We supply electricity utilities that sell power in advance to single households. They need a single-phase prepaid keypad meter with a radio link, for sheltered walls indoors and out.

1. Supply and accuracy: 230 V, 50 Hz, 80 A continuous, class 1. It must survive 2.4 kA for half a cycle.
2. It cuts the household off when credit ends and restores it after a valid token. That state must survive a power failure. Own use stays under 2 W.
3. The customer keys in 20-digit tokens on the meter and reads the credit there.
4. Cables of 4 to 35 mm² enter from below in BS 7856 order: line, neutral, neutral, load. Fitters carry hand screwdrivers only.
5. Wall fixing: three 5 mm screws, two of them 120 mm apart at the bottom and one above on the centre line, on which the meter hangs first.
6. Our meter boxes take at most 150 mm width, 250 mm height and 75 mm depth. For freight, aim at 0.75 kg.
7. IP54, double insulated, no earth. Test voltages: 4 kV for one minute, 8 kV impulse.
8. Readers use an IEC 62056-21 optical probe, 32 mm across, held by its magnet.
9. Field staff must be able to change the radio and its SIM without breaking the seals of the measuring part.
10. Every cover takes a utility seal wire of 1.2 mm. Opening the terminals or the main case must be recorded, also with the supply off.
11. Volume: 200,000 a year. Factory cost: 25 US dollars or less, radio included.

The maker is an electrical-equipment firm with assembly, board placing and test lines. Press work, machining, casting, plastics, rubber, winding, springs, fasteners, plating and catalogue electronics come from its own shops or regular suppliers.

---

**What 80 A and a sealed box ask for**

Current sets the copper. I aim at 3.5 A/mm² or less, so the live path needs at least 23 mm². To hold IP54 I leave out vents, so heat must leave along the copper into the cables and through the case. At 2.4 kA the relay's contacts try to blow apart; I estimate 4 N of repulsion, to be tested. Double insulation means that nothing a hand can reach may connect to the mains, including the radio and its SIM.

**Stacking the board over the relay**

The terminals take 66 mm of height, the relay 61, the main board 107.5 and the radio bay 39. One above the other they come to about 273 mm, over the 250 allowed. So the relay lies behind the board. Its roof is at 41.5 mm from the wall and the board's back at 46.4, and the keys end at 64.6, within the 75 mm.

The radio gets its own bay at the top, under its own cover. Behind the main cover, each change would break the metrology seals. Under the terminal cover, staff would handle the SIM beside mains cables.

**Clamping 35 mm² with a screwdriver**

A brass tunnel terminal of about 14 x 16 x 23 mm with a 9 mm bore weighs some 31 g. The cost target favours a steel cage: about 58 mm of 2 mm strip, 23 mm wide, about 20 g. The strip is wrapped so that its ends overlap in the roof, which gives 4 mm of M5 thread without a nut.

The copper tongue stays still. Two screws bear on it and draw the cage forward, squeezing the cable against the tongue's back. The cage opens to 9.1 mm at its centre; a stranded 35 mm² conductor is about 7.6 mm. It shuts to 0.8 mm, and a solid 4 mm² conductor is about 2.3 mm. Its floor is dished by 10 degrees to gather the strands.

The tongue is 9.2 x 2.5 mm: 80 / 23 = 3.5 A/mm². Behind it the live bars widen to 12 mm. The tightest place there is the load bar's 2.6 mm locating hole: 80 / (9.4 x 2.5) = 3.4 A/mm². The neutral link clears the live copper by 6.3 mm, with a rib of the base between them.

**Measuring with a resistor**

A current transformer isolates, but one that tolerates direct current is bulky and dear. I use a manganin shunt, 12 x 10 x 2.5 mm, between two copper bars. With 0.43 µΩ m it has 206 µΩ, and about 210 between the sense wires. At 80 A that gives 17 mV and 1.3 W.

The price is that the main board's logic sits at line potential. The radio therefore gets an isolated supply and optocouplers.

**A relay that holds without current**

A 12 V, 57 Ω coil held on would burn 12² / 57 = 2.5 W, more than the whole allowance, and would drop out in a power cut. So the relay latches. A rocker carries a magnet between two soft-steel plates and swings 7.4 degrees between two yokes. A short pulse through 2,700 turns gives 2,700 x 0.21 = 570 ampere-turns; I estimate that 420 throw it.

The rocker's 30 mm arm moves 3.9 mm. After a free run of 1.5, its pusher lifts two slit copper leaves and parts two pairs of silver contacts by about 1.6 mm. On closing it presses through a leaf spring with about 10 N. I estimate 520 N mm of magnetic hold against 300 from the springs.

A bought relay would be quicker to develop, but it adds joints between its terminals and mine. Made here, the load bar is cable tongue and fixed-contact carrier in one stamping, and 200,000 a year spreads the cost of the tools.

**Keys, buttons and weather**

Twelve separate switches would need twelve seals. One silicone mat makes all the keys, their return webs and the seal: its 1.5 mm rim is squeezed into a 1.2 mm groove. Carbon-printed pucks close gold combs on the board after 1 mm.

The rim of base and terminal block holds a silicone gasket 2.35 mm high, which the covers' tongues press to 1.8, a squeeze of 23%. A foam arch closes the seam between the front and module covers. The optical port has a 35 mm seat, with a steel ring 1.2 mm behind it for the probe's magnet.

**Seals and tell-tales**

Five cross-drilled M3 screws hold the covers and take the seal wire; a lip in each cover keeps them captive. The lower wall screws sit under the sealed terminal cover. Springs on the terminal and front covers hold down two switches, which rise when a cover lifts. A lithium cell keeps the clock and this sensing alive. The lower button can be turned, locked and sealed.

**Processes at 200,000 a year**

- Case parts are moulded in flame-retardant polycarbonate, the terminal cover in clear. Walls are mostly 2 to 3.5 mm with 0.5 to 1 degree of draft, and towers and posts are hollow to avoid sinks and save mass.
- The terminal block and relay plastics are glass-filled PBT, which stays stiff beside hot copper. The block's pockets open to the back, so the cages drop in.
- Copper, shunt, leaves, yokes and hanger are stamped from strip; cages are folded, tapped and case-hardened.
- Screws and core are cold headed. Keypad, gasket and switch boots are pressed in silicone.
- Bought: tapping screws, inserts, O-rings, rivets, coil pins, display, switches and connectors.

**Building it up**

1. Weld the shunt between its bars, rivet on the leaves and solder the sense wires.
2. Wind the coil, stake the yokes to its core and close the relay.
3. Fit cages, link, relay and terminal screws to the block.
4. Set the inserts and hanger in the base, then bed the block in sealant.
5. Add the gasket and main board, then the finished front cover.
6. Slide in the radio module; fit its cover and the terminal cover.

**Check against the brief**

1. 80 A: the bars keep to 3.5 A/mm²; the relay's leaves and contacts exceed it locally, at their rivets. Heating, class 1 and 2.4 kA: to be tested. A stray field of 0.5 mT may cost about 1.5% at 5 A.
2. Cut-off held without power: met by the latch in principle; forces and own use to be tested. The power converter's values are worked out only. Safety with a lost neutral: missed, as the converter does not bear 400 V for long. As it could then catch fire, its input parts must before release be rated to bear that without time limit, even with the mains 10% high, a peak of 1.1 x 400 x √2 = 622 V; this may cost board area and money.
3. Tokens and display: met, with twelve keys.
4. Cables: met for size, order and screwdriver (PH2 or flat blade), missed for safe clamping. The cages have no apron: unless the fitter opens them fully, a cable can pass behind one unclamped. Before release each cage needs an apron that keeps even a 4 mm² cable out at every opening; room for its travel has to be worked out, as a fully open cage leaves only 0.9 mm behind it, and may cost depth. The model still lacks both these aprons and the higher-rated input parts of point 2. The cage roof's strength under tightening is to be tested.
5. Wall fixing: met, with two 5.5 mm holes 120 mm apart and a keyhole above on the centre line, its slot 5.2 mm wide.
6. Size: met at 136 x 220 x 64.6 mm, against 150 x 250 x 75. Mass: missed, at 925 g. The four steel cages alone take about 80 g. Even without them the meter would be too heavy, so I ask the buyer: can freight bear the extra 175 g?
7. IP54 and both test voltages: to be tested. Double insulation: no earth is used, but the clearances and creepage paths from live parts to all within reach aren't shown here and must be worked out before release. The open contacts do not hold 8 kV, so the relay is no isolator.
8. Optical probe: met for fit, 32 mm in a 35 mm seat; reading and magnetic hold to be tested.
9. Radio change: met, as the module unplugs upward once its own cover's two sealing screws are out; the front cover stays sealed. Antenna matching is to be tuned on samples.
10. Seal wire: met, smallest hole 1.6 mm. Recording of openings: to be tested.
11. Cost: not costed. A priced parts list with tools and labour at 200,000 a year must be set against the 25 dollars, radio included. Steel cages, the shunt and the one-piece keypad serve it. So does leaving the neutral unmeasured, but with line and neutral swapped, a load returned through earth escapes the count. This stays open: will the buyer bear that loss? If not, the neutral needs a current sensor of its own.

design.py (build123d, millimetres) builds the pieces and their assembly, and ends with product, the parts list, where each made piece names the folder of its shop programs. Part 1 of 2:

FILE: design.py
"""Single-phase prepaid keypad meter, 230 V 5(80) A, with latching relay and plug-in radio module.

The case is drawn lying on its back: X to the right, Y up the wall, Z out of the wall.
"""
import math
from contextlib import contextmanager

from build123d import *


# Case
HALF, LOW, SPLIT, SHOULDER, TOP = 68, 59, 174, 207, 213
BACK, FLOOR, SEAM, LEDGE, FRONT = 1.2, 4, 36, 54.5, 63
WALL, RIM, DRAFT, RIB_DRAFT, PLAY = 2.5, 3.5, 1, 0.5, 0.2
SHUT_DRAFT, COVE = 3, 1.25  # the lean of edges at which a mould's halves pass each other; the radius between floor and wall
ROOF = FRONT - WALL
NOTCH_HALF, NOTCH_TOP, MODULE_EDGE = 51.5, 75, SPLIT + 0.15
SEAL_LINE, GROOVE_W, GROOVE_DEEP, TONGUE_W, TONGUE_H = 1.75, 1.6, 3, 1.1, 1.2
GASKET_W, GASKET_H = 1, 2.35  # squeezed by 23%
FOAM_SQUEEZE, FOAM_T, FOAM_ROOM, LIP_T = 0.75, 4, 2.8, 1.6  # seam between the covers, squeezed by a third
CASE_SCREWS = [(-60, 67), (60, 67)]  # driven from behind
WALL_HOLES, WALL_HOLE_D = [(-60, 49), (60, 49)], 5.5  # three-point fixing in the manner of DIN 43857, for 5 mm screws
WALL_PAD, WALL_PAD_Z = (10.6, 12), 5.5
HANGER_Y, HANGER_Z, HANGER_W, HANGER_H, HANGER_T = 192, 3.9, 36, 24, 1.2
HANGER_HOLES, KEYHOLE_D, KEYHOLE_W, KEYHOLE_Y = [(-13, 0), (13, 0)], 11, 5.2, (-3.5, 4.5)
PILOT_D, BOSS_D, CLEAR_D, POST_D, POST_BORE = 2.4, 6, 3.2, 8.8, 6  # for 2.9 tapping screws

# Sealing screws
COVER_SEALS, MODULE_SEALS, TERMINAL_SEAL = [(-60, 166.5), (60, 166.5)], [(-60, 187), (60, 187)], (0, 42.5)
SEAL_M, SEAL_L, SEAL_THREAD, SEAL_WAIST, SEAL_HEAD_D, SEAL_HEAD_H, SEAL_CROWN = 3, 13, 5.5, 2.2, 6.8, 7, 1
WIRE_D, WIRE_Z, WELL_D, WELL_Z, WIRE_GROOVE_W, WIRE_GROOVE_L = 1.6, 3, 9, 54.5, 3.6, 16.5
SEAL_GRIP, INSERT_D, INSERT_L, INSERT_BOSS_D = 8, 4, 6, 8.4
INSERT_Z = WELL_Z - SEAL_GRIP
KEEPER_D, KEEPER_T = 2.6, 2  # a lip that the thread is driven through once; it then keeps the screw by its waist
O_RING_BORE, O_RING_CORD, O_RING_SEAT = 2.5, 1, (5, 0.75)  # under the heads, squeezed by a quarter
RECESS_L, RECESS_W, RECESS_DEEP, RECESS_CONE, DRIVE_SLOT = 5, 1, 2.8, (3.4, 1.8), (1.2, 1.5)  # for an ISO 8764 PH2 bit or a flat blade
SEAL_RECESS = 0.8  # of those sizes, for a PH1 bit

# Face
DISPLAY, OPENING, BEZEL = (0, 148), (51.5, 22.5), 2.8
PORT, PORT_D, EYE_D, EYES = (-47.5, 145.5), 35, 4.6, [(-4, 0), (4, 0)]  # seat for an IEC 62056-21 probe
RING_D, RING_BORE, RING_T = 28, 15, 0.8  # holds the probe's magnet
LAMP_Y, LAMP, LAMPS = 131, (6, 3), [(12.2 * (i - 1.5), 0) for i in range(4)]
LENS_T, LAMP_STRIP, BUTTON_FLANGE = 1.2, (46, 6), (16.6, 1.2)
SLOT_Y, SLOT, SLOT_LAMPS = 192, (27, 3.8), [(7.3 * (i - 1.5), 0) for i in range(4)]
BUTTON_X, BUTTON_Y, BUTTON_PITCH, BUTTON_D, BUTTON_SEAT = 50.5, 144.5, 18, 15, 58.6
BUTTONS = [(BUTTON_X, BUTTON_Y + s * BUTTON_PITCH / 2) for s in (1, -1)]
SERVICE_TURN, SERVICE_GROOVE, SERVICE_PIP = 12, (13, 2.6), (2.8, 0.8)
TUNNEL_D, TUNNEL_Z = 1.8, ROOF  # for the service button's seal wire
LOCK_LUG, LOCK_R, LOCK_Z, GATE_FLAT = (2.4, 1.8), 7.1, 55.5, 0.6
KEYPAD, DISH, DISH_DEEP, KEY, KEY_TOP = (30.5, 100.5), (53, 46), 1.8, (11, 6.6), 64.2
KEYS = [(15.2 * (column - 1), 9.8 * (1.5 - row)) for row in range(4) for column in range(3)]
MAT, MAT_R, MAT_T, TRAVEL, PUCK_D = (47.8, 43), 5.8, 1.5, 1, 4
MAT_RIM_W, MAT_RIM_H, MAT_GROOVE_W = 1.5, 3, 1.2  # squeezed sideways by a fifth
TAMPER, TAMPER_TUBE_D = (34, 68.5), 7
BEVEL_W, BEVEL_L, BEVEL, CHIN, CHIN_Z = 5, 12, 24, (3.2, 2), 43
VENT_W, VENT_DEEP = 1.5, 0.5  # air channels under the keys
RIDGE_W, RIDGE_H = 0.5, 0.3  # energy directors of the ultrasonic welds, drawn before they melt flat
LENS_Z = ROOF - RIDGE_H

# Terminals in BS 7856 order: line, neutral, neutral, load; for cables of 4 to 35 mm2
POLE_PITCH, CAGE_Y, SCREW_PITCH = 26, TERMINAL_SEAL[1], 10
POLES = [POLE_PITCH * (i - 1.5) for i in range(4)]
SCREW_ROWS = (-SCREW_PITCH / 2, SCREW_PITCH / 2)
BLOCK_HALF, BLOCK_LOW, BLOCK_TOP, BLOCK_KEY, COLLAR_TOP, BLOCK_BOSS_TOP = 50.5, 27, 32, (53, 41, 54.5), 35.7, 41
ENTRY_D, ENTRY_Z = 11, 11
CAGE_W, CAGE_H, CAGE_L, CAGE_T, CAGE_R, CAGE_LAP, CAGE_OPEN = 10.4, 11.7, 23, 2, 1, 4.5, 5.5  # the laps give 0.8 d of thread, as an M5 nut
CAGE_DISH = 10  # degrees; the dished floor gathers the strands
POCKET, POCKET_SHIFT = (CAGE_W + 2 * CAGE_T + 0.9, CAGE_L + 0.9), 5.5
SCREW_M, SCREW_LEAD, SCREW_L, SCREW_HEAD_D, SCREW_HEAD_H, SCREW_CROWN, SCREW_NECK = 5, 0.8, 16, 8.2, 4, 2.2, (4.5, 1.5)
BAR_Z, BAR_T, BAR_W, BAR_R, TAB_W, TAB_NOSE, TAB_END = 16, 2.5, 12, 2.5, 9.2, (7.6, 2.5), BLOCK_LOW + 1.5
BAR_TOP, BAR_START = BAR_Z + BAR_T, LOW + RIM + PLAY
SHUNT_Y, SHUNT_L, SHUNT_W, CARRIER_W = 86, 12, 10, 16  # 210 micro-ohms between the sense holes
SHUNT_X = POLES[0] + BAR_W / 2 + SHUNT_L / 2
CARRIER_X = SHUNT_X + SHUNT_L / 2 + CARRIER_W / 2
SOLDER_D, LIVE_TAP, NEUTRAL_TAP = 2, (POLES[0] - 2.5, 83), (POLES[1], 69.5)  # holes for the wires
SENSE_HOLES = [(SHUNT_X + s * (SHUNT_L / 2 + 3.5), SHUNT_Y) for s in (-1, 1)]  # in the copper at both ends of the shunt
LINK_END, BARRIER, BARRIER_TOP = BAR_START + BAR_W, (40, 2), 25

# Terminal cover
HOOD_WALL, FOOT, FOOT_Z, CREST, HOOD_RIB_Y, KNOCKOUT_WALL = 2, -7, 27, 66, 40.5, 1.1
HOOD_END = LOW - 2.7  # where the side walls end, at the wall
TEAR_W, TEAR_WEB = 1, 0.35  # the groove round each cable panel, and what it leaves
NICHE_W, NICHE_TOP, NICHE_Z, LUG_Y, LUG_EYE = 17, 58, BLOCK_BOSS_TOP + SEAL_GRIP, 31, (2.6, 2, 2.5)

# Relay, drawn about the rocker's pivot
RELAY_H, RELAY_WALL, EAR_T = 12, 1.5, 3
PIVOT = (18.5, 124.5, BAR_Z + RELAY_H)
RELAY_EARS, EAR_W, PEG_Y, PEG_D = [(-26.5, -3), (12, 33.5)], 11, -29.5, 2.6
PIVOT_D, ARM, ARM_Y, ARM_H, ARM_TIP_D, PUSHER_T, PUSHER_Y, PUSHER_SLACK = 3, 30, -6.4, 12, 3.4, 2, -11.5, 1.3
IRON_T, IRON_H, IRON_R, PLATE_L, MAGNET_L, MAGNET_T, POLE_TIP = 2, 14, 1.5, 28, 8, 3.8, 10
SEAT_DRAFT = 5  # the seats lead the yokes in and wedge them without play
COIL_Y, COIL_D, BOBBIN_D, CORE_D, CORE_L, CORE_END_D, CORE_HEAD = 15.5, 18.6, 8.4, 6, 32, 4, (5.2, 0.8)  # 570 ampere-turns; 420 throw it
BOBBIN_L, BOBBIN_BORE, CHEEK_R, YOKE_HOLE = CORE_L - PLAY, (6.2, 6.5), 9.5, CORE_END_D + 0.1
TAG_X, TAG_W, TAG_H, TAG_END, COIL_PIN_D, COIL_PIN_L = -16.2, 3, 4, 20.5, 1, 10
COIL_PINS = [(TAG_X, 15.5), (TAG_X, 18.5)]
FLANGE_Y, FLANGE_TOP, RIVET_D, RIVET_HOLE, RIVETS = -18, 11.5, 3, 3.1, (-3.5, 3.5)
TIP_D, TIP_T, TIP_DOME, TIP_SHANK, TIP_HOLE, TIP_TAIL, TIPS = 6, 1.2, 0.3, 2.5, 2.6, (3.8, 0.8), (-4.2, 4.2)  # two pairs share the current; they open 1.6 mm
BLADE_T, BLADE_W, BLADE_Z, BLADE_R, BLADE_HUMP, BLADE_SLIT, BLADE_TONGUE = 0.8, 16, 3.5, 1.6, 4.5, 1, 10  # two leaves: 3.3 A/mm2
PRESSER_T, PRESSER_RISE, PRESSER_FREE = 0.25, 8, 6  # bent 6 degrees further than it sits: 10 N on the tips, against 4 N of repulsion at 2.4 kA
ROOT_X, TIP_X, ROOT_Y = CARRIER_X - PIVOT[0], POLES[3] - PIVOT[0], FLANGE_Y + 2 * TIP_T
BLADE_Y, BLADE_START, BLADE_KNEE = ROOT_Y + BLADE_T, ROOT_X - CARRIER_W / 2, ROOT_X + CARRIER_W / 2 + 1.5
SLIT_START, BLADE_END, TONGUE_END = BLADE_KNEE + 10, TIP_X + 4, ARM + 2
PRESSER_START, PRESSER_SLIT, PRESSER_KNEE = TIP_X - 8, TIP_X - 5, TIP_X + 2.5
HUMP_X = PRESSER_START - 1 - BLADE_HUMP  # the humps end just short of the contact spring
RELAY_LEFT, RELAY_RIGHT, RELAY_LOW, RELAY_HIGH = BLADE_START - 2, TONGUE_END + 1, PEG_Y - 1, COIL_Y + 12
HOOK_W, HOOK_H = 5, 10
HOOKS = [Pos(x, y, -RELAY_H) * Rot(0, 0, way) * Pos(RELAY_WALL, 0) for x, y, way in
         ((RELAY_RIGHT, -20, 0), (RELAY_RIGHT, 18, 0), (-5, RELAY_HIGH, 90), (RELAY_LEFT, -20, 180), (-5, RELAY_LOW, 270))]
SWING = math.degrees(math.asin((MAGNET_T - IRON_T) / PLATE_L))

# Boards and module
BOARD_Z, BOARD_T, BOARD_HALF, BOARD_LOW, BOARD_HIGH = 46.4, 1.6, 63, 63, 170.5
BOARD_TOP = BOARD_Z + BOARD_T
POSTS = [(-57.5, 81), (25, 70), (57.5, 126), (-57.5, 152), (44, 163)]
SAFE_GAP = 8  # from live copper to all that can be touched: class II, 8 kV impulse
COVER_SENSE, SWITCH_W, SWITCH_BODY, SWITCH_H, STEM_D, STEM_HOLE, CLICK = (34.5, 153.5), 6, 3.5, 9.5, 3.5, 4.9, 0.25
BOOT, BOOT_WALL, BOOT_SEAT, BOOT_SQUEEZE, BOOT_SKIN, BOOT_HOLE = (12, 8.8), 1, BOARD_TOP + 5, 0.5, (4.2, 4.8), 2.9
BUTTON_FLOAT, CUP_WALL = 0.35, 1.2  # the float takes the tolerances, so that no button rests on a closed switch
BUTTON_Z = BUTTON_SEAT - BUTTON_FLOAT
SPRING_D, SPRING_WIRE, SPRING_FREE, SPRING_Z = 3.4, 0.35, 5.6, BOARD_TOP + SWITCH_H - CLICK  # 3 N on a switch of 1.6
SPRING_PIN_D, SPRING_PIN_Z = SPRING_D - 2 * SPRING_WIRE + PLAY, ROOF - 1.8  # a cone: only the end coils grip it
LCD, LCD_T, SPACER, SPACER_H, SPACER_PEGS = (56, 27), 5, (52, 18), 5, [(-25, 0), (25, 0)]
SPACER_WALL, SPACER_ROOM = 1.2, (LCD[0] + 1.2, LCD[1] + 1.2)
PIN_PITCH, PIN_W, PIN_HOLE = 2.54, 0.64, 1  # 2.54 pin header
PIN_ROW = [PIN_PITCH * (i - 2.5) for i in range(6)]
LCD_PINS_Y, SOCKET_Y, PLUG_Y, PIN_Z = 135.5, 161, 181, BOARD_TOP + PIN_PITCH / 2
TRAY, TRAY_Y, TRAY_Z, TRAY_WALL, GUIDE_X = (104, 31), 189.7, 38, 1.6, 30
MODULE_BOARD, MODULE_SCREWS = (100, 27), [(-10, 199), (14, 180.5)]
RAIL, RAIL_L = (2.4, 5), 20


@contextmanager
def pad(start, end, draft=0, plane=Plane.XY, mode=Mode.ADD):
    """Extrudes the sketch drawn inside it from start to end; draft narrows it on the way."""
    with BuildSketch(plane.offset(start)) as sketch:
        yield
    faces = [face if end > start else -face for face in sketch.sketch.faces()]
    extrude(faces, abs(end - start), taper=draft, mode=mode)


def pocket(start, end, draft=0, plane=Plane.XY):
    return pad(start, end, draft, plane, Mode.SUBTRACT)


def discs(d, *places, mode=Mode.ADD):
    with Locations(*places or [(0, 0)]):
        Circle(d / 2, mode=mode)


def plates(size, *places, r=0, grow=0, mode=Mode.ADD):
    w, h = (s + 2 * grow for s in size)
    with Locations(*places or [(0, 0)]):
        RectangleRounded(w, h, r, mode=mode) if r else Rectangle(w, h, mode=mode)


def ovals(size, *places, grow=0, turn=0, mode=Mode.ADD):
    with Locations(*places or [(0, 0)]):
        SlotOverall(size[0] + 2 * grow, size[1] + 2 * grow, rotation=turn, mode=mode)


def shape(*corners, mode=Mode.ADD):
    """A polygon; a third number rounds that corner."""
    with BuildSketch() as sketch:
        Polygon(*[corner[:2] for corner in corners], align=None)
        for x, y, radius in (corner for corner in corners if len(corner) == 3):
            fillet(sketch.vertices().sort_by_distance((x, y, 0))[0], radius)
    add(sketch.sketch, mode=mode)


def mirrored(*half):
    return [*half, *[(-x, *rest) for x, *rest in reversed(half)]]


def span(half, y0, y1, mode=Mode.ADD):
    plates((2 * half, y1 - y0), (0, (y0 + y1) / 2), mode=mode)


def pair(x0, x1, y0, y1, r=0):
    plates((x1 - x0, y1 - y0), *mirrored(((x0 + x1) / 2, (y0 + y1) / 2)), r=r)


def cove(builder, z, radius):
    """Rounds the edges that the last feature left at that height."""
    fillet(builder.edges(Select.LAST).filter_by_position(Axis.Z, z - 0.01, z + 0.01).filter_by(Plane.XY), radius)


def director(z, outline):
    """The ridge that starts an ultrasonic weld, along outline(grow)."""
    with BuildPart() as ridge:
        with pad(z, z + RIDGE_H, 30):
            outline(RIDGE_W / 2)
        with pocket(z + RIDGE_H, z, 30):
            outline(RIDGE_H * math.tan(math.radians(30)) - RIDGE_W / 2)
    add(ridge.part)


def strip(points, thickness, radius):
    """The section of a bent strip, from the corners of its middle line and its inner radius."""
    with BuildLine() as middle:
        FilletPolyline(*points, radius=radius + thickness / 2)
    trace(middle.edges(), thickness)


def case_outline(inset=0, low=LOW, r=0, mode=Mode.ADD):
    x = HALF - inset
    with BuildSketch() as sketch:
        with BuildLine():
            Polyline((-x, SHOULDER - inset), (-x, low + inset), (x, low + inset), (x, SHOULDER - inset))
            ThreePointArc((x, SHOULDER - inset), (0, TOP - inset), (-x, SHOULDER - inset))
        make_face()
        fillet(sketch.vertices(), r) if r else fillet(sketch.vertices().group_by(Axis.Y)[-1], max(3 - inset, 0.5))
    add(sketch.sketch, mode=mode)


def seal_band(width):
    """Runs round the rim and across the wall under the module bay."""
    case_outline(SEAL_LINE - width / 2)
    case_outline(SEAL_LINE + width / 2, mode=Mode.SUBTRACT)
    plates((2 * (HALF - SEAL_LINE), width), (0, SPLIT - SEAL_LINE))


def front_outline(inset=0, mode=Mode.ADD):
    span(HALF - inset, LOW + inset, SPLIT - inset, mode)


def notch_edge(grow):
    """Right half of the line on which the front cover meets the terminal cover."""
    return [(NOTCH_HALF + grow, LOW + grow, 8 - grow), (NOTCH_HALF + grow, NOTCH_TOP + grow, 4.5 + grow)]


def mat_outline(grow, mode=Mode.ADD):
    plates(MAT, r=MAT_R + grow, grow=grow, mode=mode)


def mat_band(width):
    mat_outline(width / 2)
    mat_outline(-width / 2, Mode.SUBTRACT)


def from_pivot(places):
    return [(PIVOT[0] + x, PIVOT[1] + y) for x, y in places]


def make_base():
    towers = [(180, 194), (159.5, SPLIT - 1.7), (LOW + 1.7, 73.5)]  # hollow, under the cover screws
    hanger_screws = [(x, HANGER_Y) for x, _ in HANGER_HOLES]
    apron = mirrored((HALF - 9, BLOCK_LOW), (HALF - 3, BLOCK_LOW + 7), (HALF - 3, LOW))
    key_x, key_low, key_high = BLOCK_KEY
    with BuildPart() as base:
        with pad(SEAM, BACK, DRAFT):
            case_outline(low=LOW - (SEAM - FLOOR) * sum(math.tan(math.radians(a)) for a in (DRAFT, SHUT_DRAFT)))
        with pocket(SEAM, FLOOR, SHUT_DRAFT):
            span(HALF + 3, BLOCK_LOW, LOW)
        with pocket(SEAM, BACK, RIB_DRAFT):
            span(HALF - RIM, BLOCK_LOW, LOW)
        with pocket(SEAM, FLOOR, RIB_DRAFT):
            case_outline(RIM, r=2)
            span(HALF, SPLIT - RIM, SPLIT, Mode.SUBTRACT)
        cove(base, FLOOR, COVE)
        # apron with the lower wall holes, feet, and cheeks that key the terminal block
        with pad(FLOOR, BACK):
            shape(*apron)
        with pad(BACK, 0):
            shape(*apron)
            span(BLOCK_HALF - 1, BLOCK_LOW, LOW, Mode.SUBTRACT)
            pair(36, 48, 198, 204, r=2)
            pair(HALF - 2.8, HALF - 0.8, LOW + 0.5, LOW + 8, r=0.8)
        with pad(FLOOR, WALL_PAD_Z, DRAFT):
            plates(WALL_PAD, *mirrored((WALL_HOLES[1][0] - 0.7, WALL_HOLES[1][1])), r=1)
        with pad(FLOOR, 28, RIB_DRAFT):
            pair(BLOCK_HALF - 1, key_x + 1.6, key_low - 3, LOW + 1)
        with pad(FLOOR, SEAM - 1.5, RIB_DRAFT):
            pair(BLOCK_HALF - 1, key_x + 0.5, key_high + 0.5, LOW + 1)
        with pocket(SEAM, FLOOR, RIB_DRAFT):
            span(BLOCK_HALF + PLAY, BLOCK_LOW, LOW + 2 * RIM)
            span(key_x + PLAY, key_low - PLAY, key_high + PLAY)
        with pocket(WALL_PAD_Z, 0, RIB_DRAFT):
            discs(WALL_HOLE_D, *WALL_HOLES)
        # towers, posts for board and relay, guide ribs for the module
        with pad(FLOOR, SEAM, DRAFT):
            for y0, y1 in towers:
                pair(HALF - 15, HALF - 1.5, y0, y1, r=2)
            discs(POST_D, *POSTS)
        with pocket(BACK, SEAM - WALL, DRAFT):
            for y0, y1 in towers:
                pair(HALF - 13, HALF - 3, y0 + 2, y1 - 2, r=1.5)
            discs(POST_BORE, *POSTS)
        with pad(SEAM, INSERT_Z, DRAFT):
            discs(INSERT_BOSS_D, *COVER_SEALS, *MODULE_SEALS)
            discs(POST_D + 0.6, *CASE_SCREWS)
        with pocket(INSERT_Z, SEAM + 2):
            discs(INSERT_D, *COVER_SEALS, *MODULE_SEALS)
        with pocket(SEAM - WALL, INSERT_Z - WALL, DRAFT):
            discs(POST_BORE + 0.6, *CASE_SCREWS)
        with pocket(INSERT_Z, SEAM):
            discs(CLEAR_D, *CASE_SCREWS)
        screw_bosses(SEAM, BOARD_Z, POSTS)
        screw_bosses(FLOOR, BAR_Z - RELAY_WALL, from_pivot(RELAY_EARS))
        with pad(FLOOR, TRAY_Z, RIB_DRAFT):
            pair(GUIDE_X - 1, GUIDE_X + 1, SPLIT + 6, SHOULDER - 5)
        with pad(FLOOR, SEAM - 4, RIB_DRAFT):
            pair(GUIDE_X - 0.8, GUIDE_X + 0.8, SPLIT - 1, TOP - 3)
        with pad(FLOOR, BOARD_Z, RIB_DRAFT):  # under the board at the module's socket
            pair(15, 17.2, BOARD_HIGH - 5, BOARD_HIGH + 0.7)
        # barrier between neutral link and live bars; it stops the link against the cables' thrust
        with pad(FLOOR, BARRIER_TOP, RIB_DRAFT):
            plates(BARRIER, (0, LINK_END + BARRIER[1] / 2))
        with pad(FLOOR, BAR_Z - PLAY, RIB_DRAFT):
            plates((1.6, 10), *[(x, LINK_END - 4) for x in (POLES[1], 0, POLES[2])])
        # seat of the hanger, and room for the wall screw's head
        recesses = [((HANGER_W, HANGER_H), HANGER_Z), ((12, 21), 8)]
        for size, depth in recesses:
            with pad(FLOOR, depth + WALL, DRAFT):
                plates(size, (0, HANGER_Y), r=4, grow=WALL)
        with pad(HANGER_Z + WALL, 14.5, DRAFT):
            discs(BOSS_D + PLAY, *hanger_screws)
        for size, depth in recesses:
            with pocket(BACK, depth, DRAFT):
                plates(size, (0, HANGER_Y), r=2, grow=PLAY)
        with pocket(HANGER_Z, 13, RIB_DRAFT):
            discs(PILOT_D, *hanger_screws)
        with pocket(SEAM, SEAM - GROOVE_DEEP):
            seal_band(GROOVE_W)
    return base.part


def screw_bosses(root, top, places):
    with pad(root, top, DRAFT):
        discs(BOSS_D + abs(top - root) / 30, *places)
    with pocket(top, root, RIB_DRAFT):
        discs(PILOT_D, *places)


def make_hanger():
    with BuildPart() as hanger:
        with pad(0, HANGER_T):
            plates((HANGER_W, HANGER_H), r=2)
        with pocket(0, HANGER_T):
            discs(CLEAR_D, *HANGER_HOLES)
            discs(KEYHOLE_D, (0, KEYHOLE_Y[0]))
            SlotCenterPoint((0, sum(KEYHOLE_Y) / 2), (0, KEYHOLE_Y[1]), KEYHOLE_W)
    return hanger.part


def make_gasket():
    with BuildPart() as gasket:
        with pad(0, GASKET_H):
            seal_band(GASKET_W)
        with pad(0, GROOVE_DEEP + 0.5):  # plugs between the tongues of the two covers
            plates((GASKET_W, GASKET_W), *mirrored((HALF - SEAL_LINE, SPLIT - 0.5)))
    return gasket.part


def seam_arch(inset, radius, foot=SEAM):
    """The room in the module cover, seen from below."""
    x = HALF - WALL - inset
    return mirrored((x, foot), (x - (ROOF - SEAM) * math.tan(math.radians(DRAFT)), ROOF - inset, radius))


def foam_outline():
    foot = SEAM - FOAM_SQUEEZE
    return seam_arch(-FOAM_SQUEEZE, 1.5, foot) + seam_arch(FOAM_ROOM + FOAM_SQUEEZE, 1, foot)[::-1]


def make_seam_seal():
    with BuildPart() as seal:
        with pad(0, FOAM_T):
            shape(*foam_outline())
    return seal.part


def wire_ramp(grow, top):
    """The groove that leads a seal wire down to a screw's cross hole, toward +X of the screw."""
    deep = WELL_Z + WIRE_Z - 3.5 - grow
    with BuildPart() as ramp:
        with pad(top, deep, DRAFT):
            ovals((WIRE_GROOVE_L, WIRE_GROOVE_W), (WIRE_GROOVE_L / 2, 0), grow=grow)
        split(bisect_by=Plane(Pos(0, 0, deep + 1) * Rot(0, -25, 0)))
    return ramp.part


def wire_hole(x, y):
    with BuildPart() as hole:
        with pad(math.copysign(HALF, x), x + math.copysign(4, x), DRAFT, Plane.YZ):
            discs(2.8, (y, WELL_Z + WIRE_Z))
    return hole.part


def seal_tunnel():
    """Leads the service button's seal wire out through the side wall"""
    with BuildPart() as tunnel:
        with pad(HALF, BUTTON_X + BUTTON_D / 2 - 0.5, RIB_DRAFT, Plane.YZ):
            discs(TUNNEL_D + PLAY, (BUTTONS[1][1], TUNNEL_Z))
    return tunnel.part


def pin_slot():
    size = (len(PIN_ROW) * PIN_PITCH, 1.6)
    with BuildPart() as slot:
        with pad(-SPLIT, WALL + 0.3 - SPLIT, DRAFT, Plane.XZ):
            plates(size, (0, PIN_Z))
        with pad(-SPLIT, 1.6 - SPLIT, 40, Plane.XZ):  # funnel
            plates(size, (0, PIN_Z), grow=1.2)
    return slot.part


def keeper_bore(seat, places):
    """A sealing screw's hole: the lip, and behind it room for the whole thread."""
    with pocket(seat, seat - KEEPER_T):
        discs(KEEPER_D, *places)
    with pocket(seat - SEAL_GRIP, seat - KEEPER_T, RIB_DRAFT):
        discs(SEAL_M + 0.5, *places)


def seal_wells(places):
    """Wells for two sealing screws, each with its wire groove and a wire hole through the side wall."""
    inward = [Pos(x, y) * Rot(0, 0, 180 * (x > 0)) for x, y in places]
    with pad(ROOF, WELL_Z - 2, DRAFT):
        discs(WELL_D + 3.6, *places)
    with pad(WELL_Z - 2, INSERT_Z, DRAFT):
        discs(7, *places)
    with Locations(*inward):
        add(wire_ramp(1.4, ROOF))
        add(wire_ramp(0, FRONT), mode=Mode.SUBTRACT)
    with pocket(FRONT, FRONT - 0.8, 10):
        discs(WELL_D + 3, *places)
    with pocket(FRONT, WELL_Z, DRAFT):
        discs(WELL_D, *places)
    with pocket(WELL_Z, WELL_Z - O_RING_SEAT[1]):
        discs(O_RING_SEAT[0], *places)
    keeper_bore(WELL_Z, places)
    add([wire_hole(x, y) for x, y in places], mode=Mode.SUBTRACT)


def make_front_cover():
    with BuildPart() as cover:
        with pad(SEAM, FRONT, DRAFT):
            front_outline()
        fillet(cover.edges().group_by(Axis.Z)[-1].filter_by(Axis.Y), 1.5)
        with pocket(SEAM, ROOF, DRAFT):
            plates((2 * HALF, SPLIT - LOW), (0, (LOW + SPLIT) / 2), r=2, grow=-WALL)
        cove(cover, ROOF, COVE)
        with pad(SEAM, SEAM - TONGUE_H):
            front_outline(SEAL_LINE - TONGUE_W / 2)
            front_outline(SEAL_LINE + TONGUE_W / 2, Mode.SUBTRACT)
        # ledge under the terminal cover, with its drip rib and the tube round the tamper switch
        with pad(ROOF, LEDGE - WALL, RIB_DRAFT):
            shape(*mirrored((HALF - 2, LOW + 1), (HALF - 2, LOW + WALL), *notch_edge(WALL)))
        with pad(-NOTCH_HALF - WALL, NOTCH_HALF + WALL, plane=Plane.YZ), Locations((LOW + WALL, LEDGE - WALL)):  # cove under it
            shape((-1.5, -WALL), (0, -WALL), (0.3, 0, 1.5), (WALL, 0), (-1.5, 1.5))
        with pocket(FRONT, LEDGE, RIB_DRAFT):
            shape(*mirrored((HALF, LOW - 2), (HALF, LOW), *notch_edge(0)))
        with pad(LEDGE, LEDGE + 2.7):
            shape(*mirrored((NOTCH_HALF - 4.3, NOTCH_TOP - 4.3, 0.5), (NOTCH_HALF - 4.3, LOW + 1.5), (NOTCH_HALF - 2.8, LOW + 1.5), (NOTCH_HALF - 2.8, NOTCH_TOP - 2.8, 2)))
            plates((TAMPER_TUBE_D - 0.4, 3), (TAMPER[0], TAMPER[1] + 1.5))
        with pad(LEDGE, FRONT - HOOD_WALL - PLAY, DRAFT):
            discs(TAMPER_TUBE_D, TAMPER)
        with pocket(FRONT, LEDGE - WALL, RIB_DRAFT):
            discs(STEM_HOLE, TAMPER)
        with pocket(LEDGE - WALL, BOOT_SEAT, 20):
            plates(BOOT, TAMPER, r=1.5, grow=0.8)
        for start, end, run_out in ((LOW, LOW + BEVEL_L, 0), (LOW + BEVEL_L, LOW + BEVEL_L + 4, 25)):  # bevels at the lower corners
            with pocket(-start, -end, run_out, Plane.XZ), Locations(*[Pos(s * (HALF - BEVEL_W), FRONT) * Rot(0, 0, -s * BEVEL) for s in (-1, 1)]):
                span(2 * BEVEL_W, 0, BEVEL_W)
        with pad(SEAM, CHIN_Z, DRAFT):  # rib over the terminal block's boss
            plates(CHIN, (0, LOW))
        # keypad dish, and the frame behind it whose groove takes the mat's rim
        with pad(ROOF, ROOF - DISH_DEEP, 45):
            plates(DISH, KEYPAD, r=8, grow=0.8)
        with pad(ROOF, BOARD_TOP + MAT_T, RIB_DRAFT), Locations(KEYPAD):
            mat_outline(2)
        with pocket(BOARD_TOP + MAT_T, ROOF - DISH_DEEP, RIB_DRAFT), Locations(KEYPAD):
            mat_band(MAT_GROOVE_W)
        with pocket(BOARD_TOP, ROOF - DISH_DEEP, RIB_DRAFT):
            plates((KEY[0] + 2.6, MAT[1] - 4.2), *[(KEYPAD[0] + x, KEYPAD[1]) for x, _ in KEYS[:3]], r=4.5)
        with pocket(FRONT, FRONT - DISH_DEEP, 50):
            plates(DISH, KEYPAD, r=7.5)
        with pocket(FRONT, ROOF - DISH_DEEP), Locations(KEYPAD):
            ovals(KEY, *KEYS, grow=PLAY)
        # display, lamps, optical port and buttons
        with pocket(FRONT, FRONT - 1.5, 55):
            plates(OPENING, DISPLAY, r=3.5, grow=BEZEL)
        with pad(ROOF, BUTTON_SEAT):
            ovals((BUTTON_PITCH + BUTTON_D, BUTTON_D), (BUTTON_X, BUTTON_Y), grow=2.2, turn=90)
            plates((HALF - 2 - BUTTON_X, 5), ((HALF - 2 + BUTTON_X) / 2, BUTTONS[1][1]))
        with pocket(FRONT, FRONT - 0.5, 20):
            discs(PORT_D, PORT)
            ovals((BUTTON_PITCH + BUTTON_D, BUTTON_D), (BUTTON_X, BUTTON_Y), grow=1.7, turn=90)
        with pocket(FRONT, BUTTON_SEAT):
            plates(OPENING, DISPLAY, r=1)
            discs(BUTTON_D + 2 * PLAY, *BUTTONS)
            with Locations((0, LAMP_Y)):
                plates(LAMP, *LAMPS)
            with Locations(PORT):
                discs(EYE_D, *EYES)
        with pocket(ROOF, ROOF + RING_T):
            discs(RING_D + 2 * PLAY, PORT)
            discs(RING_BORE - 2 * PLAY, PORT, mode=Mode.SUBTRACT)
        # bosses of the lower screws, pin for the cover switch's spring, slot for the module's pins
        screw_bosses(ROOF, INSERT_Z, CASE_SCREWS)
        with pad(ROOF, SPRING_PIN_Z, 8):
            discs(SPRING_PIN_D, COVER_SENSE)
        add([pin_slot(), seal_tunnel()], mode=Mode.SUBTRACT)
        with pad(ROOF, BUTTON_SEAT - 1.5, 3), Locations((BUTTON_X, BUTTON_Y)):  # pegs that place the button cup
            reach = BUTTON_FLANGE[0] / 2 + PLAY + CUP_WALL + 0.95
            discs(2, *mirrored((reach, -6), (reach, 6)), *[(0, s * (reach + BUTTON_PITCH / 2)) for s in (-1, 1)])
        # rails that keep the module's tray on its guide ribs before the pins reach the slot
        rails = mirrored(((TRAY[0] - TRAY_WALL) / 2, BOARD_TOP + 0.1 + RAIL[1] / 2))
        with pad(1 - SPLIT, -SPLIT - RAIL_L, RIB_DRAFT, Plane.XZ):
            plates(RAIL, *rails)
        with pocket(-HALF, HALF, plane=Plane.YZ):
            shape((SPLIT + RAIL_L - 4, BOARD_TOP), (SPLIT + RAIL_L, BOARD_TOP), (SPLIT + RAIL_L, BOARD_TOP + 2.3))
        with pad(1 - SPLIT, -SPLIT - FOAM_T, plane=Plane.XZ):  # lip behind the seam seal
            shape(*seam_arch(FOAM_ROOM, 1), *seam_arch(FOAM_ROOM + LIP_T, 0.5)[::-1])
        with pad(ROOF, WELL_Z - 2, DRAFT):
            pair(COVER_SEALS[1][0], HALF - 2, COVER_SEALS[1][1], SPLIT - 2)
        seal_wells(COVER_SEALS)
    return cover.part


def make_module_cover():
    tray_top = TRAY_Y + TRAY[1] / 2
    with BuildPart() as cover:
        with pad(SEAM, FRONT, DRAFT):
            case_outline()
        fillet(cover.edges().group_by(Axis.Z)[-1], 1.5)
        with pocket(SEAM, ROOF, DRAFT):
            case_outline(WALL, r=2)
        cove(cover, ROOF, COVE)
        with pad(SEAM, SEAM - TONGUE_H):
            case_outline(SEAL_LINE - TONGUE_W / 2)
            case_outline(SEAL_LINE + TONGUE_W / 2, mode=Mode.SUBTRACT)
        with pocket(SEAM - TONGUE_H, FRONT, DRAFT):
            span(HALF + 2, 0, MODULE_EDGE)
        # ribs that trap the module's tray
        with pad(ROOF, BOARD_TOP + 0.1, RIB_DRAFT):
            pair(TRAY[0] / 2 - TRAY_WALL, TRAY[0] / 2, TRAY_Y + 5, SHOULDER + 1)
        with pad(ROOF, BOARD_Z - 3, RIB_DRAFT):
            pair(GUIDE_X - 0.8, GUIDE_X + 0.8, tray_top, TOP - 2.5)
        with pocket(FRONT, ROOF):
            ovals(SLOT, (0, SLOT_Y))
        seal_wells(MODULE_SEALS)
    return cover.part


def hood(inset):
    """The terminal cover's body, or with inset the room in it."""
    rise = FRONT - FOOT_Z
    radius = ((CREST - FOOT) ** 2 + rise ** 2) / (2 * rise)
    with BuildPart() as body:
        with pad(0, FRONT - inset, DRAFT):
            shape(*mirrored((HALF - inset, FOOT + inset, 7 - inset), (HALF - inset, LOW + 0.9 - inset, 4 - inset), *notch_edge(0.9 - inset)))
        with pad(-HALF - 1, HALF + 1, plane=Plane.YZ, mode=Mode.INTERSECT):
            discs(2 * (radius - inset), (CREST, FRONT - radius))
            plates((40, 2 * (FRONT - inset)), (CREST + 20, 0))
        fillet([edge for edge in body.edges() if edge.vertices().sort_by(Axis.Z)[0].Z > 1], max(2.5 - inset, HOOD_WALL / 2))
    return body.part


def cable_panels(inset=0):
    """Outlines of the thin panels that break out: one in each side, four below."""
    with BuildPart() as panels:
        with pad(-HALF - 1, HALF + 1, plane=Plane.YZ), Locations((13, 0)):
            shape(*mirrored((13 - inset, 0), (12 - inset, 26 - inset, 10 - inset)))
        with pad(1, 1 - FOOT, plane=Plane.XZ), Locations(*[(x, 0) for x in POLES]):
            shape(*mirrored((8 - inset, 0), (7.5 - inset, 18 - inset, 6 - inset)))
    return panels.part


def hood_mouth(reach=5):
    """The room that the case takes under the terminal cover's tongue."""
    with BuildPart() as mouth:
        with pad(0, LEDGE, SHUT_DRAFT):
            span(HALF + reach, HOOD_END, NOTCH_TOP + reach)
    return mouth.part


def make_terminal_cover():
    tear_lines = cable_panels() - cable_panels(TEAR_W) - hood(KNOCKOUT_WALL - TEAR_WEB)
    with BuildPart() as room:
        add([hood(HOOD_WALL), cable_panels() & hood(KNOCKOUT_WALL)])
        with pocket(NICHE_Z, BLOCK_TOP + PLAY, RIB_DRAFT):  # a shaft under the seal wire's eye, shut by the terminal block
            plates(LUG_EYE[:2], (0, LUG_Y), r=1, grow=1.7)
        with pocket(FRONT, NICHE_Z - HOOD_WALL, DRAFT):
            ovals((NICHE_TOP, NICHE_W), (0, NICHE_TOP / 2), grow=HOOD_WALL, turn=90)
        fillet([edge for edge in room.edges(Select.LAST) if (edge @ 0.5).Z > NICHE_Z + 5], HOOD_WALL / 2)
        with pocket(NICHE_Z, BLOCK_BOSS_TOP, DRAFT):
            discs(8.6, TERMINAL_SEAL)
        with pocket(FRONT, FLOOR + PLAY, RIB_DRAFT):  # ribs that stand over the apron
            pair(HALF - 11, HALF, HOOD_RIB_Y - 1.1, HOOD_RIB_Y + 1.1)
        roots = [edge for edge in room.edges(Select.LAST) if abs((edge @ 0.5).Y - HOOD_RIB_Y) < 1.2 and (edge @ 0.5).Z > FOOT_Z]
        fillet([edge for edge in roots if abs((edge @ 0.5).X) > HALF - 9], HOOD_WALL / 3)
        with pocket(FRONT, ROOF, DRAFT):  # seat and pin for the tamper switch's spring
            discs(SPRING_D, TAMPER)
        with pocket(ROOF, SPRING_PIN_Z, 8):
            discs(SPRING_PIN_D, TAMPER)
    with BuildPart() as cover:
        add(hood(0))
        with pocket(0, LEDGE, DRAFT):
            span(HALF - HOOD_WALL - 0.1, LOW - 4, NOTCH_TOP + 5)
        add(hood_mouth(), mode=Mode.SUBTRACT)
        with pad(LEDGE, NICHE_Z - HOOD_WALL, DRAFT):
            span(NICHE_W, LOW - 5, LOW)
        add(room.part, mode=Mode.SUBTRACT)
        with pocket(FRONT, NICHE_Z, DRAFT):
            ovals((NICHE_TOP, NICHE_W), (0, NICHE_TOP / 2), turn=90)
        keeper_bore(NICHE_Z, [TERMINAL_SEAL])
        with pad(NICHE_Z, NICHE_Z + 4.5, DRAFT):  # eye for the seal wire
            plates((7, LUG_EYE[1]), (0, LUG_Y))
        add([lug_eye(), tear_lines], mode=Mode.SUBTRACT)
    return cover.part


def lug_eye():
    with BuildPart() as eye:
        with pad(BLOCK_TOP + PLAY, NICHE_Z + LUG_EYE[2], RIB_DRAFT):
            plates(LUG_EYE[:2], (0, LUG_Y), grow=0.3)
    return eye.part


def make_window():
    with BuildPart() as window:
        with pad(0, -1.5):
            plates(OPENING, r=2, grow=2)
        with pad(0, 0.8):
            plates(OPENING, r=1, grow=-0.1)
        director(0, lambda grow: plates(OPENING, r=1.5 + grow, grow=1.4 + grow))
    return window.part


def light_legs(places, d, clear=1.6):
    with pad(-LENS_T, BOARD_TOP + clear - LENS_Z, DRAFT):
        discs(d, *places)


def make_light_pipe():
    with BuildPart() as pipe:
        with pad(0, -LENS_T):
            plates(LAMP_STRIP, r=1)
        with pad(0, WALL - PLAY):
            plates(LAMP, *LAMPS, grow=-0.1)
        light_legs(LAMPS, 2.8)
        director(0, lambda grow: plates(LAMP_STRIP, r=0.8 + grow, grow=grow - 0.6))
    return pipe.part


def make_module_lens():
    with BuildPart() as lens:
        with pad(0, -LENS_T):
            ovals(SLOT, grow=1.6)
        with pad(0, WALL - 0.6):
            ovals(SLOT, grow=-0.1)
        with pad(0, WALL - PLAY):
            discs(3, *SLOT_LAMPS)
        light_legs(SLOT_LAMPS, 2.8)
        director(0, lambda grow: ovals(SLOT, grow=0.9 + grow))
    return lens.part


def make_port_lens():
    with BuildPart() as lens:
        with pad(0, -LENS_T):
            discs(RING_BORE + 5)
        with pad(0, WALL - 0.8):
            discs(EYE_D - PLAY, *EYES)
        light_legs(EYES, 3.4, clear=2.8)  # over a receiver 2.1 high
        director(0, lambda grow: discs(RING_BORE - 1.4 + 2 * grow))
    return lens.part


def make_port_ring():
    with BuildPart() as ring:
        with pad(0, RING_T):
            discs(RING_D)
            discs(RING_BORE, mode=Mode.SUBTRACT)
    return ring.part


def make_scroll_button():
    top = FRONT - BUTTON_Z
    with BuildPart() as button:
        with pad(0, top - 0.5, DRAFT):
            discs(BUTTON_D)
        with pad(top - 0.5, top, 65):
            discs(BUTTON_D - PLAY)
        with pad(0, -BUTTON_FLANGE[1]):
            discs(BUTTON_FLANGE[0])
            plates((2 * GATE_FLAT, BUTTON_D), (BUTTON_FLANGE[0] / 2, 0), mode=Mode.SUBTRACT)  # keeps the gate's scar off the cup
        with pocket(-BUTTON_FLANGE[1], top - 1.8, DRAFT):
            discs(BUTTON_D - 3)
        with pad(top - 1.8, BOARD_TOP + SWITCH_H - BUTTON_Z, DRAFT):
            discs(3)
    return button.part


def service_groove(grow, top):
    """Shallow at the pip, it dives to the eye at its other end."""
    shallow, deep = FRONT - BUTTON_Z - 1.2 - grow, TUNNEL_Z - BUTTON_Z - TUNNEL_D / 2 - PLAY - grow
    with BuildPart() as groove:
        with pad(top, deep, DRAFT):
            plates((SERVICE_GROOVE[1] + 2 * grow, SERVICE_GROOVE[0])) if grow else ovals(SERVICE_GROOVE, turn=90)
        with pocket(-BUTTON_D, BUTTON_D, plane=Plane.YZ):
            shape((-BUTTON_D, shallow), (0.5 - grow / 4, shallow, 4), (5 - grow / 4, deep), (-BUTTON_D, deep))
    return groove.part


def service_eye():
    with BuildPart() as eye:
        with pad(-BUTTON_D / 2 - 1, 1.5 - SERVICE_GROOVE[0] / 2, DRAFT, Plane.XZ):
            discs(TUNNEL_D, (0, TUNNEL_Z - BUTTON_Z))
    return eye.part


def make_service_button():
    """Turned by its pip until the groove points to the right, it can't be pressed, and a wire through its eye and the cover's tunnel seals it."""
    top, (pip_d, pip_h) = FRONT - BUTTON_Z, SERVICE_PIP
    with BuildPart() as button:
        add([make_scroll_button(), service_groove(1.2, top - 1)])
        add([service_groove(0, top), service_eye()], mode=Mode.SUBTRACT)
        with pad(top - 1.2, top + pip_h, DRAFT):
            discs(pip_d, (0, -5.2))
        fillet(button.edges().group_by(Axis.Z)[-1], 0.5)
        with pad(-BUTTON_FLANGE[1], LOCK_Z - BUTTON_Z):  # runs between the cup's stops, and onto its ledge
            plates(LOCK_LUG, (0, -LOCK_R))
    return button.part


def make_button_cup():
    """Closes the case behind both buttons, and locks the lower one; it fits either way round"""
    bore, floor, lug = BUTTON_FLANGE[0] + 2 * PLAY, BOOT_SEAT + 1.5, LOCK_LUG[0] / 2
    ends = [Rot(0, 0, turn) * Pos(0, -BUTTON_PITCH / 2) for turn in (0, 180)]
    with BuildPart() as lock:
        with pad(floor, LOCK_Z + 1):  # stops, half a turn apart
            pair(LOCK_R - 1.2, bore / 2, lug, lug + 1.5)
        with pad(1.2 - LOCK_R, -bore / 2, plane=Plane.YZ):  # ledge with its ramp
            shape((lug, floor), (lug, LOCK_Z), (-lug, LOCK_Z), (-lug - 2, LOCK_Z - 0.6), (-lug - 2, floor))
    with BuildPart() as cup:
        with pad(BUTTON_SEAT - RIDGE_H, BOOT_SEAT, DRAFT):
            ovals((BUTTON_PITCH + bore, bore), grow=CUP_WALL, turn=90)
        cove(cup, BOOT_SEAT, 1.5 * CUP_WALL)
        with pocket(BUTTON_SEAT, floor, DRAFT):
            ovals((BUTTON_PITCH + bore, bore), turn=90)
        cove(cup, floor, CUP_WALL / 2)
        add([end * lock.part for end in ends])
        with pocket(BUTTON_SEAT, BOOT_SEAT, DRAFT):
            discs(STEM_HOLE, *[(0, y - BUTTON_Y) for _, y in BUTTONS])
        director(BUTTON_SEAT - RIDGE_H, lambda grow: ovals((BUTTON_PITCH + bore, bore), grow=CUP_WALL / 2 + grow, turn=90))
    return cup.part


def make_switch_boot():
    """Its skin hugs a switch's stem; its wall is squeezed by a sixth between board and cover"""
    with BuildPart() as boot:
        with pad(-BOOT_SQUEEZE, BOOT_SEAT - BOARD_TOP + BOOT_SQUEEZE):
            plates(BOOT, r=1.5)
            plates(BOOT, r=0.5, grow=-BOOT_WALL, mode=Mode.SUBTRACT)
        with pad(*BOOT_SKIN):
            plates(BOOT, r=1.5)
            discs(BOOT_HOLE, mode=Mode.SUBTRACT)
    return boot.part


def make_tamper_spring():
    with BuildPart() as spring:
        with pad(0, ROOF - SPRING_Z):
            discs(SPRING_D)
            discs(SPRING_D - 2 * SPRING_WIRE, mode=Mode.SUBTRACT)
    return spring.part


def make_keypad():
    top = KEY_TOP - BOARD_TOP
    with BuildPart() as keypad:
        with pad(0, MAT_T):
            mat_outline(MAT_RIM_W / 2)
        with pad(MAT_T, MAT_T + MAT_RIM_H):
            mat_band(MAT_RIM_W)
        chamfer(keypad.edges().group_by(Axis.Z)[-1], 0.4)
        with pad(MAT_T, MAT_T + 1.2, 45):  # webs that buckle and return the keys
            ovals(KEY, *KEYS, grow=1.2)
        with pad(MAT_T + 1.2, top, RIB_DRAFT):
            ovals(KEY, *KEYS)
        fillet(keypad.edges().group_by(Axis.Z)[-1], 0.7)
        with pocket(0, MAT_T - 0.2):
            ovals(KEY, *KEYS, grow=0.65)
        with pocket(MAT_T - 0.2, MAT_T + 1, 45):
            ovals(KEY, *KEYS, grow=0.65)
        with pocket(0, VENT_DEEP):
            plates((VENT_W, MAT[1] + 2 * MAT_RIM_W), *[(x, 0) for x, _ in KEYS[:3]])
        with pad(MAT_T + 1, TRAVEL):  # pucks, faced with conductive carbon ink, that bridge the board's combs
            discs(PUCK_D, *KEYS)
        with Locations((KEYS[4][0] + 3.2, KEYS[4][1], top - 0.3)):  # pip on the 5
            Sphere(0.7)
    return keypad.part


def cross(size):
    a, b = size * RECESS_W / 2, size * RECESS_L / 2
    return mirrored((a, -b), (a, -a), (b, -a), (b, a), (a, a), (a, b))


def screw_head(d, h, crown, size=1, slotted=True):
    with BuildPart() as head:
        with pad(0, h):
            discs(d)
        fillet(head.edges().group_by(Axis.Z)[-1], crown)
        with pocket(h, h - RECESS_DEEP * size):
            shape(*cross(size))
        with Locations((0, 0, h - RECESS_DEEP * size / 2)):
            Cone(RECESS_CONE[1] * size / 2, RECESS_CONE[0] * size / 2, RECESS_DEEP * size, mode=Mode.SUBTRACT)
        if slotted:
            with pocket(h, h - DRIVE_SLOT[1]):
                plates((d + 1, DRIVE_SLOT[0]))
    return head.part


def make_sealing_screw():
    with BuildPart() as screw:
        add(screw_head(SEAL_HEAD_D, SEAL_HEAD_H, SEAL_CROWN, SEAL_RECESS))
        with pad(0, -SEAL_L):
            discs(SEAL_WAIST)
        with pad(SEAL_THREAD - SEAL_L, -SEAL_L):
            discs(SEAL_M)
        with pocket(-SEAL_HEAD_D, SEAL_HEAD_D, plane=Plane.YZ):
            discs(WIRE_D, (0, WIRE_Z))
    return screw.part


def make_terminal_screw():
    with BuildPart() as screw:
        add(screw_head(SCREW_HEAD_D, SCREW_HEAD_H, SCREW_CROWN))
        with pad(0, -SCREW_NECK[1]):
            discs(SCREW_NECK[0])
        with pad(-SCREW_NECK[1], -SCREW_L):
            discs(SCREW_M)
    return screw.part


def entries(grow, mode=Mode.ADD):
    discs(ENTRY_D + 2 * grow, *[(x, ENTRY_Z) for x in POLES], mode=mode)
    plates((TAB_W + 0.4, 5), *[(x, BAR_TOP - 2.4) for x in POLES], r=0.4 + grow, grow=grow, mode=mode)

def make_terminal_block():
    cages, between = [(x, CAGE_Y) for x in POLES], [(s * POLE_PITCH, CAGE_Y) for s in (-1, 1)]
    screws, rear = [(x, CAGE_Y + y) for x in POLES for y in SCREW_ROWS], CAGE_Y + POCKET[1] / 2 + POCKET_SHIFT
    with BuildPart() as block:
        with pad(BLOCK_TOP, FLOOR, RIB_DRAFT):
            span(BLOCK_HALF, BLOCK_LOW, LOW + RIM)
            span(*BLOCK_KEY)
        with pad(BLOCK_TOP, SEAM, RIB_DRAFT):  # this wall carries the gasket across
            span(BLOCK_HALF, LOW - 0.1, LOW + RIM)
        with pocket(SEAM, SEAM - GROOVE_DEEP):
            seal_band(GROOVE_W)
        with pad(BLOCK_TOP, COLLAR_TOP, DRAFT):
            ovals((SCREW_PITCH + 11, 11), *cages, turn=90)
        with pad(BLOCK_TOP, BLOCK_BOSS_TOP, DRAFT):
            discs(10.4, TERMINAL_SEAL)
        with pocket(BLOCK_BOSS_TOP, BLOCK_TOP):
            discs(INSERT_D, TERMINAL_SEAL)
        with pocket(BLOCK_TOP, BLOCK_TOP - 0.6):
            plates((5, 14), *between)
        with pocket(FLOOR, BLOCK_TOP - 1, RIB_DRAFT):  # open to the back
            plates(POCKET, *cages)
        with pocket(FLOOR, BLOCK_TOP - 1.8, RIB_DRAFT):
            plates((6, POCKET[1] + POCKET_SHIFT), *[(s * POLE_PITCH, CAGE_Y + POCKET_SHIFT / 2) for s in (-1, 0, 1)], r=1)
            pair(BLOCK_KEY[0] - 4, BLOCK_KEY[0] - 1.5, BLOCK_KEY[1] + 2, BLOCK_KEY[2] - 2)
            plates((TAB_W + 3, POCKET[1]), *[(x, CAGE_Y + POCKET_SHIFT) for x in POLES])
            pair(POLES[3], BLOCK_HALF - WALL, rear - 3.5, rear)
        with pocket(COLLAR_TOP, BAR_TOP + SCREW_L - PLAY):  # these seats take the screwdriver's thrust
            discs(SCREW_HEAD_D + 2 * PLAY, *screws)
        with pocket(COLLAR_TOP, BAR_TOP):
            discs(SCREW_M + 2 * PLAY, *screws)
        # cable face: sunk panel, rimmed entries, two blind holes for auxiliary terminals
        with pocket(-BLOCK_LOW, -BLOCK_LOW - 1, plane=Plane.XZ):
            plates((2 * BLOCK_HALF - 4, 23), (0, 18.3), r=2)
            entries(1.8, Mode.SUBTRACT)
        with pocket(-BLOCK_LOW, -CAGE_Y, RIB_DRAFT, Plane.XZ):
            entries(0)
        with pocket(-BLOCK_LOW - 1, -BLOCK_LOW - 2.5, 30, Plane.XZ):
            discs(5.6, *[(x, 24) for x, _ in between])
        with pocket(-LOW - RIM, -CAGE_Y, RIB_DRAFT, Plane.XZ):
            plates((TAB_W, BAR_T), *[(x, BAR_Z + BAR_T / 2) for x in POLES], grow=0.12)
    return block.part


def cage_line():
    """Middle line of the cage's strip, from the inner lap round to the outer."""
    x, lap, dish = (CAGE_W + CAGE_T) / 2, CAGE_H + CAGE_T / 2, math.radians(CAGE_DISH)
    keel, roof = -CAGE_T / 2 / math.cos(dish), lap + CAGE_T + 0.05
    bilge = keel + x * math.tan(dish)
    return [(CAGE_LAP, lap), (-x, lap), (-x, bilge), (0, keel), (x, bilge), (x, roof), (-CAGE_LAP, roof)]


def make_cage():
    with BuildPart() as cage:
        with pad(-CAGE_L / 2, CAGE_L / 2, plane=Plane.XZ):
            strip(cage_line(), CAGE_T, CAGE_R)
        with pocket(CAGE_H, CAGE_H + 3 * CAGE_T):
            discs(SCREW_M, *[(0, y) for y in SCREW_ROWS])
    return cage.part


def tongue(x=0):
    """The tapered nose of a terminal's tongue, from left to right."""
    nose, length = TAB_NOSE
    return [(x - TAB_W / 2, TAB_END + length), (x - nose / 2, TAB_END), (x + nose / 2, TAB_END), (x + TAB_W / 2, TAB_END + length)]


def bar_outline(end):
    """A terminal's tongue, and the bar that it widens to."""
    return tongue() + mirrored((TAB_W / 2, BAR_START), (BAR_W / 2, BAR_START + 2), (BAR_W / 2, end))


def link_outline():
    inner, outer = POLES[2] - TAB_W / 2, POLES[2] + TAB_W / 2
    return mirrored((inner, BAR_START + 1.3, 1.3), *tongue(POLES[2]), (outer, LINK_END, 5))


def make_line_bar():
    with BuildPart() as bar:
        with pad(0, BAR_T):
            shape(*bar_outline(SHUNT_Y + SHUNT_W / 2))
            discs(SOLDER_D, *[(x - POLES[0], y) for x, y in (LIVE_TAP, SENSE_HOLES[0])], mode=Mode.SUBTRACT)
    return bar.part


def make_neutral_link():
    with BuildPart() as link:
        with pad(0, BAR_T):
            shape(*link_outline())
            discs(SOLDER_D, NEUTRAL_TAP, mode=Mode.SUBTRACT)
    return link.part


def make_shunt():
    with BuildPart() as shunt:
        with pad(0, BAR_T):
            plates((SHUNT_L, SHUNT_W))
    return shunt.part


def flange_line(start, face):
    """Middle line of a bar that turns up inside the relay."""
    y = PIVOT[1] + face - BAR_T / 2
    return [(start, BAR_T / 2), (y, BAR_T / 2), (y, RELAY_H + FLANGE_TOP)]


def make_load_bar():
    with BuildPart() as bar:
        with pad(0, BAR_T):
            shape(*bar_outline(SHUNT_Y))
        with pad(-BAR_W / 2, BAR_W / 2, plane=Plane.YZ):
            strip(flange_line(SHUNT_Y, FLANGE_Y), BAR_T, BAR_R)
        with pocket(0, BAR_T):
            discs(PEG_D, (0, PIVOT[1] + PEG_Y))
        with pocket(-SHUNT_Y, -PIVOT[1], plane=Plane.XZ):
            discs(TIP_HOLE, *[(0, RELAY_H + BLADE_Z + z) for z in TIPS])
    return bar.part


def make_blade_carrier():
    with BuildPart() as carrier:
        with pad(-CARRIER_W / 2, CARRIER_W / 2, plane=Plane.YZ):
            strip(flange_line(SHUNT_Y - SHUNT_W / 2, ROOT_Y), BAR_T, BAR_R)
        with pocket(0, BAR_T):
            discs(SOLDER_D, (SENSE_HOLES[1][0] - CARRIER_X, SHUNT_Y))
            discs(PEG_D, (0, PIVOT[1] + PEG_Y))
        with pocket(-SHUNT_Y, -PIVOT[1], plane=Plane.XZ):
            discs(RIVET_HOLE, *[(x, RELAY_H + BLADE_Z) for x in RIVETS])
    return carrier.part


def blade_line():
    y = BLADE_T / 2
    return [(BLADE_START, y), (HUMP_X - BLADE_HUMP, y), (HUMP_X, y + BLADE_HUMP), (HUMP_X + BLADE_HUMP, y), (TONGUE_END, y)]


def fingers(start):
    """Slits a leaf into two fingers, each with a hole for its tip and a tongue for the pusher."""
    with pocket(-BLADE_W, BLADE_W, plane=Plane.XZ):
        discs(TIP_HOLE, *[(TIP_X, z) for z in TIPS])
        ovals((2 * (TONGUE_END - start), BLADE_SLIT), (TONGUE_END, 0))
        plates((BLADE_W, BLADE_W), *[(BLADE_END + BLADE_W / 2, s * (BLADE_W + BLADE_TONGUE) / 2) for s in (-1, 1)], r=1)


def make_blade():
    """One of two leaves that lie back to back; humps next to the tips let them bend as two."""
    with BuildPart() as blade:
        with pad(-BLADE_W / 2, BLADE_W / 2):
            strip(blade_line(), BLADE_T, BLADE_R)
        with pocket(-BLADE_W, BLADE_W, plane=Plane.XZ):
            discs(RIVET_HOLE, *[(ROOT_X + x, 0) for x in RIVETS])
        fingers(SLIT_START)
    return blade.part


def presser_line():
    y = PRESSER_T / 2
    return [(PRESSER_START, y), (PRESSER_KNEE, y), (TONGUE_END, y + (TONGUE_END - PRESSER_KNEE) * math.tan(math.radians(PRESSER_RISE)))]


def make_contact_spring():
    """The pusher closes the tips through it, with 0.7 of overtravel."""
    with BuildPart() as spring:
        with pad(-BLADE_W / 2, BLADE_W / 2):
            strip(presser_line(), PRESSER_T, BLADE_R)
        fingers(PRESSER_SLIT)
    return spring.part
